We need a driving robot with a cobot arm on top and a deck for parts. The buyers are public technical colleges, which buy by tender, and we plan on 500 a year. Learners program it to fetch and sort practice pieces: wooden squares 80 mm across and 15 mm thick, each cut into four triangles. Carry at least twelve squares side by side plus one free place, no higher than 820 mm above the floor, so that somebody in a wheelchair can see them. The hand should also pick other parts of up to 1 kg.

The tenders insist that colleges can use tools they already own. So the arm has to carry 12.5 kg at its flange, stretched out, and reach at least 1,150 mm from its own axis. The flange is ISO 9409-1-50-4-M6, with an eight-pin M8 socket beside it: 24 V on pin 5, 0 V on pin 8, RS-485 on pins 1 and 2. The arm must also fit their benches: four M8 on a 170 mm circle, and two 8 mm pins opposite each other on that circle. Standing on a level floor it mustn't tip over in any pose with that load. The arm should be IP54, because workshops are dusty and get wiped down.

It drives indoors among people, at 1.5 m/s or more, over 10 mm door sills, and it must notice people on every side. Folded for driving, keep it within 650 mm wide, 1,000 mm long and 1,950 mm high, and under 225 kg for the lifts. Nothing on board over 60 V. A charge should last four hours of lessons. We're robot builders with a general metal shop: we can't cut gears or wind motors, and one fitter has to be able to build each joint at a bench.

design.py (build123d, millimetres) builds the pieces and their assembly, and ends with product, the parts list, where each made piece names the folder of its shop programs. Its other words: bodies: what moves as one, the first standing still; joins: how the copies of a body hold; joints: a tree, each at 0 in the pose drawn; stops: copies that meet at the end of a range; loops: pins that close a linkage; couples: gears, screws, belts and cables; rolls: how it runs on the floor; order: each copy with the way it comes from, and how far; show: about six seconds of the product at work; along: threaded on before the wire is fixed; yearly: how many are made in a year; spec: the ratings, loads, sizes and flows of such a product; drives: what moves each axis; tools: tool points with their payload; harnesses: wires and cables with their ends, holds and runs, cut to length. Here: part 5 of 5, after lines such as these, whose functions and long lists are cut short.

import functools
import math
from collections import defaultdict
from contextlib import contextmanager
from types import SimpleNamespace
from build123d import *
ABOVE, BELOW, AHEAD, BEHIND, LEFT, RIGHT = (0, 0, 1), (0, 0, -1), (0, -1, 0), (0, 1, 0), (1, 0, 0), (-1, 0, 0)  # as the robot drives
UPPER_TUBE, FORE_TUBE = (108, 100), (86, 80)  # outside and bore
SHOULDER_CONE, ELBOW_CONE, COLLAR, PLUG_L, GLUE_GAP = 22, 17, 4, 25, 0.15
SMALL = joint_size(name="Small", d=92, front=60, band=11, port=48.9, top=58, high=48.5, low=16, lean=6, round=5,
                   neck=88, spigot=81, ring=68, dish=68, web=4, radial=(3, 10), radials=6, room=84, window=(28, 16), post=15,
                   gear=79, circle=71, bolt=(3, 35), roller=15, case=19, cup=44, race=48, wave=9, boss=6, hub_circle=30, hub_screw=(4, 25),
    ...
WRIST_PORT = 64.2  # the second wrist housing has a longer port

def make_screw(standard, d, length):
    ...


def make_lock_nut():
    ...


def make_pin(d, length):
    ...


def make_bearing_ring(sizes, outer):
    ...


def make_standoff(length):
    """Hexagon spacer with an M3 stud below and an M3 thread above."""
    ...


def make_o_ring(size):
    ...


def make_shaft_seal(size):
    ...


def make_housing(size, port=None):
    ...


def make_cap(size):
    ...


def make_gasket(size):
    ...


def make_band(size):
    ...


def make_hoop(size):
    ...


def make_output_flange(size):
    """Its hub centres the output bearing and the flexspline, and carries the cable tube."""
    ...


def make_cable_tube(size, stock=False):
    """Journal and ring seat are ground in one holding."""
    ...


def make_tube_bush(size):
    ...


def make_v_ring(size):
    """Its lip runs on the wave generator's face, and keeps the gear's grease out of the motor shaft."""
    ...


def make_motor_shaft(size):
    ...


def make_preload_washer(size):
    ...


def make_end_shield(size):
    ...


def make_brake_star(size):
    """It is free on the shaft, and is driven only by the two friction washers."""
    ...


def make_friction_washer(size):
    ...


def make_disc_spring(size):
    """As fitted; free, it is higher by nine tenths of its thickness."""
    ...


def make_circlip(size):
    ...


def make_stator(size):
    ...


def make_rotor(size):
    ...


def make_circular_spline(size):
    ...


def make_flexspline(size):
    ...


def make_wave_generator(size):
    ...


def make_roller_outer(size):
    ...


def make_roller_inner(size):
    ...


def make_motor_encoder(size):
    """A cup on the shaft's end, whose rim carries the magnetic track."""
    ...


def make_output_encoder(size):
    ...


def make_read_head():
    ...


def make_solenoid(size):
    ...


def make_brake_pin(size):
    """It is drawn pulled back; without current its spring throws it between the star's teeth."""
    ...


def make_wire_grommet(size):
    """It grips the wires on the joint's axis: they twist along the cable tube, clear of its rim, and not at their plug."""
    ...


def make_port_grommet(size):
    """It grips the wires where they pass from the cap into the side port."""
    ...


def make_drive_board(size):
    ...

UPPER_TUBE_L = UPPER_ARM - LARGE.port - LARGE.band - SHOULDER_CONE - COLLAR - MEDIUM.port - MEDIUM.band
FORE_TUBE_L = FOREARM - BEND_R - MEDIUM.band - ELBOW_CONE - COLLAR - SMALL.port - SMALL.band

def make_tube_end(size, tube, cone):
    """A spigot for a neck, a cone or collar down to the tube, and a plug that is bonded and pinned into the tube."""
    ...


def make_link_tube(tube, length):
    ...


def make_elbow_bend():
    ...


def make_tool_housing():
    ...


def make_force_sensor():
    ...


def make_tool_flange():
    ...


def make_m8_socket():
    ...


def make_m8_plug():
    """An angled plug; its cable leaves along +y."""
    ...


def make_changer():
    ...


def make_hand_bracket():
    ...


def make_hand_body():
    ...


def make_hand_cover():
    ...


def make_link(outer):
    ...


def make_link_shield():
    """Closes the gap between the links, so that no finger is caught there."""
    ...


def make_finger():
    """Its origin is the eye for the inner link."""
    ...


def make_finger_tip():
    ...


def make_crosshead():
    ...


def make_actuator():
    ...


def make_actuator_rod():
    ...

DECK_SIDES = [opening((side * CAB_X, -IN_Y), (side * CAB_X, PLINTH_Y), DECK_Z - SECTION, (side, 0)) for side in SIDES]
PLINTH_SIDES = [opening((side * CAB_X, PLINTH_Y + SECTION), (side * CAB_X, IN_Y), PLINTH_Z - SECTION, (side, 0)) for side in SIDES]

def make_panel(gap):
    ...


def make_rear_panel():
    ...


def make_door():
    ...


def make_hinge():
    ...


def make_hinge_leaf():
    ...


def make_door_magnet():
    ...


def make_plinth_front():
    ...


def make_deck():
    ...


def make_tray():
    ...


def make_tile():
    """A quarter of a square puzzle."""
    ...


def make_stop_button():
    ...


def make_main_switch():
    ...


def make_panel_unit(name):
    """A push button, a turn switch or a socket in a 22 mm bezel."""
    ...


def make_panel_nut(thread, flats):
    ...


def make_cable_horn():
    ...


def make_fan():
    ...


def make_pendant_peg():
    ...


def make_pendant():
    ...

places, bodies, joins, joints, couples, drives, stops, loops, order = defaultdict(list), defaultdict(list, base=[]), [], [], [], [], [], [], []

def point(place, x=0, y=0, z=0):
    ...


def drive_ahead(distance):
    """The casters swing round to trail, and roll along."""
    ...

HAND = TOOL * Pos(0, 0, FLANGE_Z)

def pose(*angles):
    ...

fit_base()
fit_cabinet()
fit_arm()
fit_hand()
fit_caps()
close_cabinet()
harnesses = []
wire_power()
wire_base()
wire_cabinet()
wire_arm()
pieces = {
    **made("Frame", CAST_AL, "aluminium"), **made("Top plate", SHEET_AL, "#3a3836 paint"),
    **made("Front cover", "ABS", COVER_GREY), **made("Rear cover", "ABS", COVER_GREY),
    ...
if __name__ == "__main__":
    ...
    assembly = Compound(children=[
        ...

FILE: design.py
        *[place * make_roller_inner("Large") for place in places["Large output bearing inner ring"]],  # Large output bearing inner ring
        *[place * make_screw("ISO4762", 5, 60) for place in places["Cap screw M5x60"]],  # Cap screw M5x60
        *[place * make_output_flange("Large") for place in places["Large output flange"]],  # Large output flange
        *[place * make_cable_tube("Large") for place in places["Large cable tube"]],  # Large cable tube
        *[place * make_o_ring("Large") for place in places["O-ring"]],  # O-ring
        *[place * make_screw("ISO4762", 8, 40) for place in places["Cap screw M8x40"]],  # Cap screw M8x40
        *[place * make_output_encoder("Large") for place in places["Output encoder ring"]],  # Output encoder ring
        *[place * make_drive_board("Large") for place in places["Large drive board"]],  # Large drive board
        *[place * make_read_head() for place in places["Encoder read head"]],  # Encoder read head
        *[place * make_standoff(25) for place in places["Standoff M3x25"]],  # Standoff M3x25
        *[place * make_pin(3, 8) for place in places["Dowel 3x8"]],  # Dowel 3x8
        *[place * make_screw("ISO10642", 5, 16) for place in places["Countersunk screw M5x16"]],  # Countersunk screw M5x16
        *[place * make_band("Large") for place in places["Large band"]],  # Large band
        *[place * make_link_tube(UPPER_TUBE, UPPER_TUBE_L) for place in places["Upper arm tube"]],  # Upper arm tube
        *[place * make_tube_end("Large", UPPER_TUBE, SHOULDER_CONE) for place in places["Upper arm cone"]],  # Upper arm cone
        *[place * make_tube_end("Medium", UPPER_TUBE, COLLAR) for place in places["Upper arm end"]],  # Upper arm end
        *[place * make_pin(4, 8) for place in places["Dowel 4x8"]],  # Dowel 4x8
        *[place * make_housing("Medium") for place in places["Medium housing"]],  # Medium housing
        *[place * make_stator("Medium") for place in places["Medium stator"]],  # Medium stator
        *[place * make_motor_shaft("Medium") for place in places["Medium motor shaft"]],  # Medium motor shaft
        *[place * make_rotor("Medium") for place in places["Medium rotor"]],  # Medium rotor
        *[place * make_end_shield("Medium") for place in places["Medium end shield"]],  # Medium end shield
        *[place * make_disc_spring("Medium") for place in places["Medium disc spring"]],  # Medium disc spring
        *[place * make_wire_grommet("Medium") for place in places["Medium wire grommet"]],  # Medium wire grommet
        *[place * make_port_grommet("Medium") for place in places["Medium port grommet"]],  # Medium port grommet
        *[place * make_circular_spline("Medium") for place in places["Medium circular spline"]],  # Medium circular spline
        *[place * make_flexspline("Medium") for place in places["Medium flexspline"]],  # Medium flexspline
        *[place * make_wave_generator("Medium") for place in places["Medium wave generator"]],  # Medium wave generator
        *[place * make_roller_outer("Medium") for place in places["Medium output bearing outer ring"]],  # Medium output bearing outer ring
        *[place * make_roller_inner("Medium") for place in places["Medium output bearing inner ring"]],  # Medium output bearing inner ring
        *[place * make_screw("ISO4762", 4, 40) for place in places["Cap screw M4x40"]],  # Cap screw M4x40
        *[place * make_output_flange("Medium") for place in places["Medium output flange"]],  # Medium output flange
        *[place * make_cable_tube("Medium") for place in places["Medium cable tube"]],  # Medium cable tube
        *[place * make_screw("ISO4762", 6, 30) for place in places["Cap screw M6x30"]],  # Cap screw M6x30
        *[place * make_drive_board("Medium") for place in places["Medium drive board"]],  # Medium drive board
        *[place * make_standoff(17) for place in places["Standoff M3x17"]],  # Standoff M3x17
        *[place * make_band("Medium") for place in places["Medium band"]],  # Medium band
        *[place * make_hoop("Medium") for place in places["Medium hoop"]],  # Medium hoop
        *[place * make_elbow_bend() for place in places["Elbow bend"]],  # Elbow bend
        *[place * make_link_tube(FORE_TUBE, FORE_TUBE_L) for place in places["Forearm tube"]],  # Forearm tube
        *[place * make_tube_end("Medium", FORE_TUBE, ELBOW_CONE) for place in places["Forearm cone"]],  # Forearm cone
        *[place * make_tube_end("Small", FORE_TUBE, COLLAR) for place in places["Forearm end"]],  # Forearm end
        *[place * make_housing("Small") for place in places["Small housing"]],  # Small housing
        *[place * make_stator("Small") for place in places["Small stator"]],  # Small stator
        *[place * make_shaft_seal("Small") for place in places["Small shaft seal"]],  # Small shaft seal
        *[place * make_motor_shaft("Small") for place in places["Small motor shaft"]],  # Small motor shaft
        *[place * make_rotor("Small") for place in places["Small rotor"]],  # Small rotor
        *[place * make_bearing_ring(SMALL.bearing, False) for place in places["Small motor bearing inner ring"]],  # Small motor bearing inner ring
        *[place * make_bearing_ring(SMALL.bearing, True) for place in places["Small motor bearing outer ring"]],  # Small motor bearing outer ring
        *[place * make_end_shield("Small") for place in places["Small end shield"]],  # Small end shield
        *[place * make_brake_star("Small") for place in places["Small brake star"]],  # Small brake star
        *[place * make_friction_washer("Small") for place in places["Small friction washer"]],  # Small friction washer
        *[place * make_circlip("Small") for place in places["Small circlip"]],  # Small circlip
        *[place * make_preload_washer("Small") for place in places["Small preload washer"]],  # Small preload washer
        *[place * make_tube_bush("Small") for place in places["Small tube bush"]],  # Small tube bush
        *[place * make_v_ring("Small") for place in places["Small V-ring"]],  # Small V-ring
        *[place * make_disc_spring("Small") for place in places["Small disc spring"]],  # Small disc spring
        *[place * make_wire_grommet("Small") for place in places["Small wire grommet"]],  # Small wire grommet
        *[place * make_port_grommet("Small") for place in places["Small port grommet"]],  # Small port grommet
        *[place * make_motor_encoder("Small") for place in places["Small motor encoder ring"]],  # Small motor encoder ring
        *[place * make_solenoid("Small") for place in places["Small brake solenoid"]],  # Small brake solenoid
        *[place * make_brake_pin("Small") for place in places["Small brake pin"]],  # Small brake pin
        *[place * make_circular_spline("Small") for place in places["Small circular spline"]],  # Small circular spline
        *[place * make_flexspline("Small") for place in places["Small flexspline"]],  # Small flexspline
        *[place * make_wave_generator("Small") for place in places["Small wave generator"]],  # Small wave generator
        *[place * make_roller_outer("Small") for place in places["Small output bearing outer ring"]],  # Small output bearing outer ring
        *[place * make_roller_inner("Small") for place in places["Small output bearing inner ring"]],  # Small output bearing inner ring
        *[place * make_screw("ISO4762", 3, 35) for place in places["Cap screw M3x35"]],  # Cap screw M3x35
        *[place * make_output_flange("Small") for place in places["Small output flange"]],  # Small output flange
        *[place * make_cable_tube("Small") for place in places["Small cable tube"]],  # Small cable tube
        *[place * make_o_ring("Small") for place in places["Small O-ring"]],  # Small O-ring
        *[place * make_screw("ISO4762", 4, 25) for place in places["Cap screw M4x25"]],  # Cap screw M4x25
        *[place * make_output_encoder("Small") for place in places["Small output encoder ring"]],  # Small output encoder ring
        *[place * make_drive_board("Small") for place in places["Small drive board"]],  # Small drive board
        *[place * make_screw("ISO10642", 3, 10) for place in places["Countersunk screw M3x10"]],  # Countersunk screw M3x10
        *[place * make_band("Small") for place in places["Small band"]],  # Small band
        *[place * make_hoop("Small") for place in places["Small hoop"]],  # Small hoop
        *[place * make_housing("Small", WRIST_PORT) for place in places["Wrist housing"]],  # Wrist housing
        *[place * make_tool_housing() for place in places["Tool housing"]],  # Tool housing
        *[place * make_force_sensor() for place in places["Force torque sensor"]],  # Force torque sensor
        *[place * make_screw("ISO4762", 4, 10) for place in places["Cap screw M4x10"]],  # Cap screw M4x10
        *[place * make_tool_flange() for place in places["Tool flange"]],  # Tool flange
        *[place * make_screw("ISO4762", 4, 12) for place in places["Cap screw M4x12"]],  # Cap screw M4x12
        *[place * make_m8_socket() for place in places["Tool socket"]],  # Tool socket
        *[place * make_changer() for place in places["Changer plate"]],  # Changer plate
        *[place * make_pin(6, 12) for place in places["Dowel 6x12"]],  # Dowel 6x12
        *[place * make_hand_bracket() for place in places["Hand bracket"]],  # Hand bracket
        *[place * make_screw("ISO4762", 5, 16) for place in places["Cap screw M5x16"]],  # Cap screw M5x16
        *[place * make_hand_body() for place in places["Hand body"]],  # Hand body
        *[place * make_actuator() for place in places["Grip actuator"]],  # Grip actuator
        *[place * make_actuator_rod() for place in places["Grip actuator rod"]],  # Grip actuator rod
        *[place * make_crosshead() for place in places["Crosshead"]],  # Crosshead
        *[place * make_screw("ISO10642", 3, 8) for place in places["Countersunk screw M3x8"]],  # Countersunk screw M3x8
        *[place * make_finger() for place in places["Finger"]],  # Finger
        *[place * make_finger_tip() for place in places["Finger tip"]],  # Finger tip
        *[place * make_link(True) for place in places["Outer link"]],  # Outer link
        *[place * make_link_shield() for place in places["Link shield"]],  # Link shield
        *[place * make_pin(4, 28) for place in places["Dowel 4x28"]],  # Dowel 4x28
        *[place * make_pin(3, 26) for place in places["Dowel 3x26"]],  # Dowel 3x26
        *[place * make_link(False) for place in places["Inner link"]],  # Inner link
        *[place * make_pin(4, 36) for place in places["Dowel 4x36"]],  # Dowel 4x36
        *[place * make_screw("ISO10642", 4, 16) for place in places["Countersunk screw M4x16"]],  # Countersunk screw M4x16
        *[place * make_hand_cover() for place in places["Hand cover"]],  # Hand cover
        *[place * make_m8_plug() for place in places["Tool plug"]],  # Tool plug
        *[place * make_gasket("Large") for place in places["Large gasket"]],  # Large gasket
        *[place * make_cap("Large") for place in places["Large cap"]],  # Large cap
        *[place * make_gasket("Medium") for place in places["Medium gasket"]],  # Medium gasket
        *[place * make_cap("Medium") for place in places["Medium cap"]],  # Medium cap
        *[place * make_gasket("Small") for place in places["Small gasket"]],  # Small gasket
        *[place * make_cap("Small") for place in places["Small cap"]],  # Small cap
        *[place * make_rear_panel() for place in places["Rear panel"]],  # Rear panel
        *[place * make_stop_button() for place in places["Stop button"]],  # Stop button
        *[place * make_panel_nut(22, 28) for place in places["Panel nut"]],  # Panel nut
        *[place * make_main_switch() for place in places["Main switch"]],  # Main switch
        *[place * make_panel_unit("Reset button") for place in places["Reset button"]],  # Reset button
        *[place * make_panel_unit("Brake release") for place in places["Brake release"]],  # Brake release
        *[place * make_panel_unit("Charging socket") for place in places["Charging socket"]],  # Charging socket
        *[place * make_panel_nut(12, 17) for place in places["Gland nut"]],  # Gland nut
        *[place * make_cable_horn() for place in places["Cable horn"]],  # Cable horn
        *[place * make_fan() for place in places["Fan"]],  # Fan
        *[place * make_screw("ISO7380", 4, 35) for place in places["Button screw M4x35"]],  # Button screw M4x35
        *[place * make_lock_nut() for place in places["Lock nut"]],  # Lock nut
        *[place * make_pendant_peg() for place in places["Pendant peg"]],  # Pendant peg
        *[place * make_screw("ISO7380", 5, 10) for place in places["Button screw M5x10"]],  # Button screw M5x10
        *[place * make_screw("ISO7380", 5, 8) for place in places["Button screw M5x8"]],  # Button screw M5x8
        *[place * make_pendant() for place in places["Teach pendant"]],  # Teach pendant
        *[place * make_panel(DECK_SIDES[0]) for place in places["Side panel"]],  # Side panel
        *[place * make_panel(PLINTH_SIDES[0]) for place in places["Plinth panel"]],  # Plinth panel
        *[place * make_door_magnet() for place in places["Door magnet"]],  # Door magnet
        *[place * make_door() for place in places["Door"]],  # Door
        *[place * make_hinge() for place in places["Door hinge"]],  # Door hinge
        *[place * make_hinge_leaf() for place in places["Door hinge leaf"]],  # Door hinge leaf
        *[place * make_deck() for place in places["Deck"]],  # Deck
        *[place * make_plinth_front() for place in places["Plinth front"]],  # Plinth front
        *[place * make_tray() for place in places["Blue tray"]],  # Blue tray
        *[place * make_tile() for place in places["Yellow tile"]],  # Yellow tile
        *[place * make_tile() for place in places["Blue tile"]],  # Blue tile
        *[place * make_tile() for place in places["Red tile"]],  # Red tile
        *[place * make_tile() for place in places["Orange tile"]],  # Orange tile
        *[place * make_tray() for place in places["Purple tray"]],  # Purple tray
        *[place * make_tray() for place in places["Black tray"]],  # Black tray
        *[place * make_tile() for place in places["Green tile"]],  # Green tile
        *[place * make_tile() for place in places["Purple tile"]],  # Purple tile
    ])

product = {
    "name": "Mobile manipulator",
    "yearly": 500,
    "pieces": pieces, "bodies": dict(bodies), "joins": joins, "joints": joints, "stops": stops, "loops": loops, "couples": couples, "drives": drives,
    "tools": [{"on": "Tool flange-1", "at": point(HAND), "payload_kg": 12.5}],  # the arm's rating, of which the hand really takes 1.2 kg
    "rolls": {"along": list(AHEAD), "wheels": [["left wheel", "Wheel tyre-1"], ["right wheel", "Wheel tyre-2"]]},  # it also steers by these two
    "harnesses": harnesses,
    "order": order,
    "show": [
        {"move": drive_ahead(120), "seconds": 0.5, "steady": True},
        {"move": drive_ahead(500), "seconds": 0.9, "steady": True},
        {"move": pose(80, -28, 32, -41, 35, 90), "seconds": 1.3},
        {"move": {"grip": 7}, "seconds": 0.6},
        {"move": pose(3, -13, -2, -15, 0, -3), "seconds": 1.3},
        {"move": pose(3, -24, -5, -29, 0, -3), "seconds": 0.6},
        {"move": {"grip": 0}, "seconds": 0.6},
        {"move": pose(0, 0, 0, 0, 0, 0), "seconds": 0.8},
    ],
    "spec": {"grams": 200000,
             "volts": 48, "mates": [["Tool flange-1", "PCD 50"], ["Foot-1", "PCD 170"]]},
}
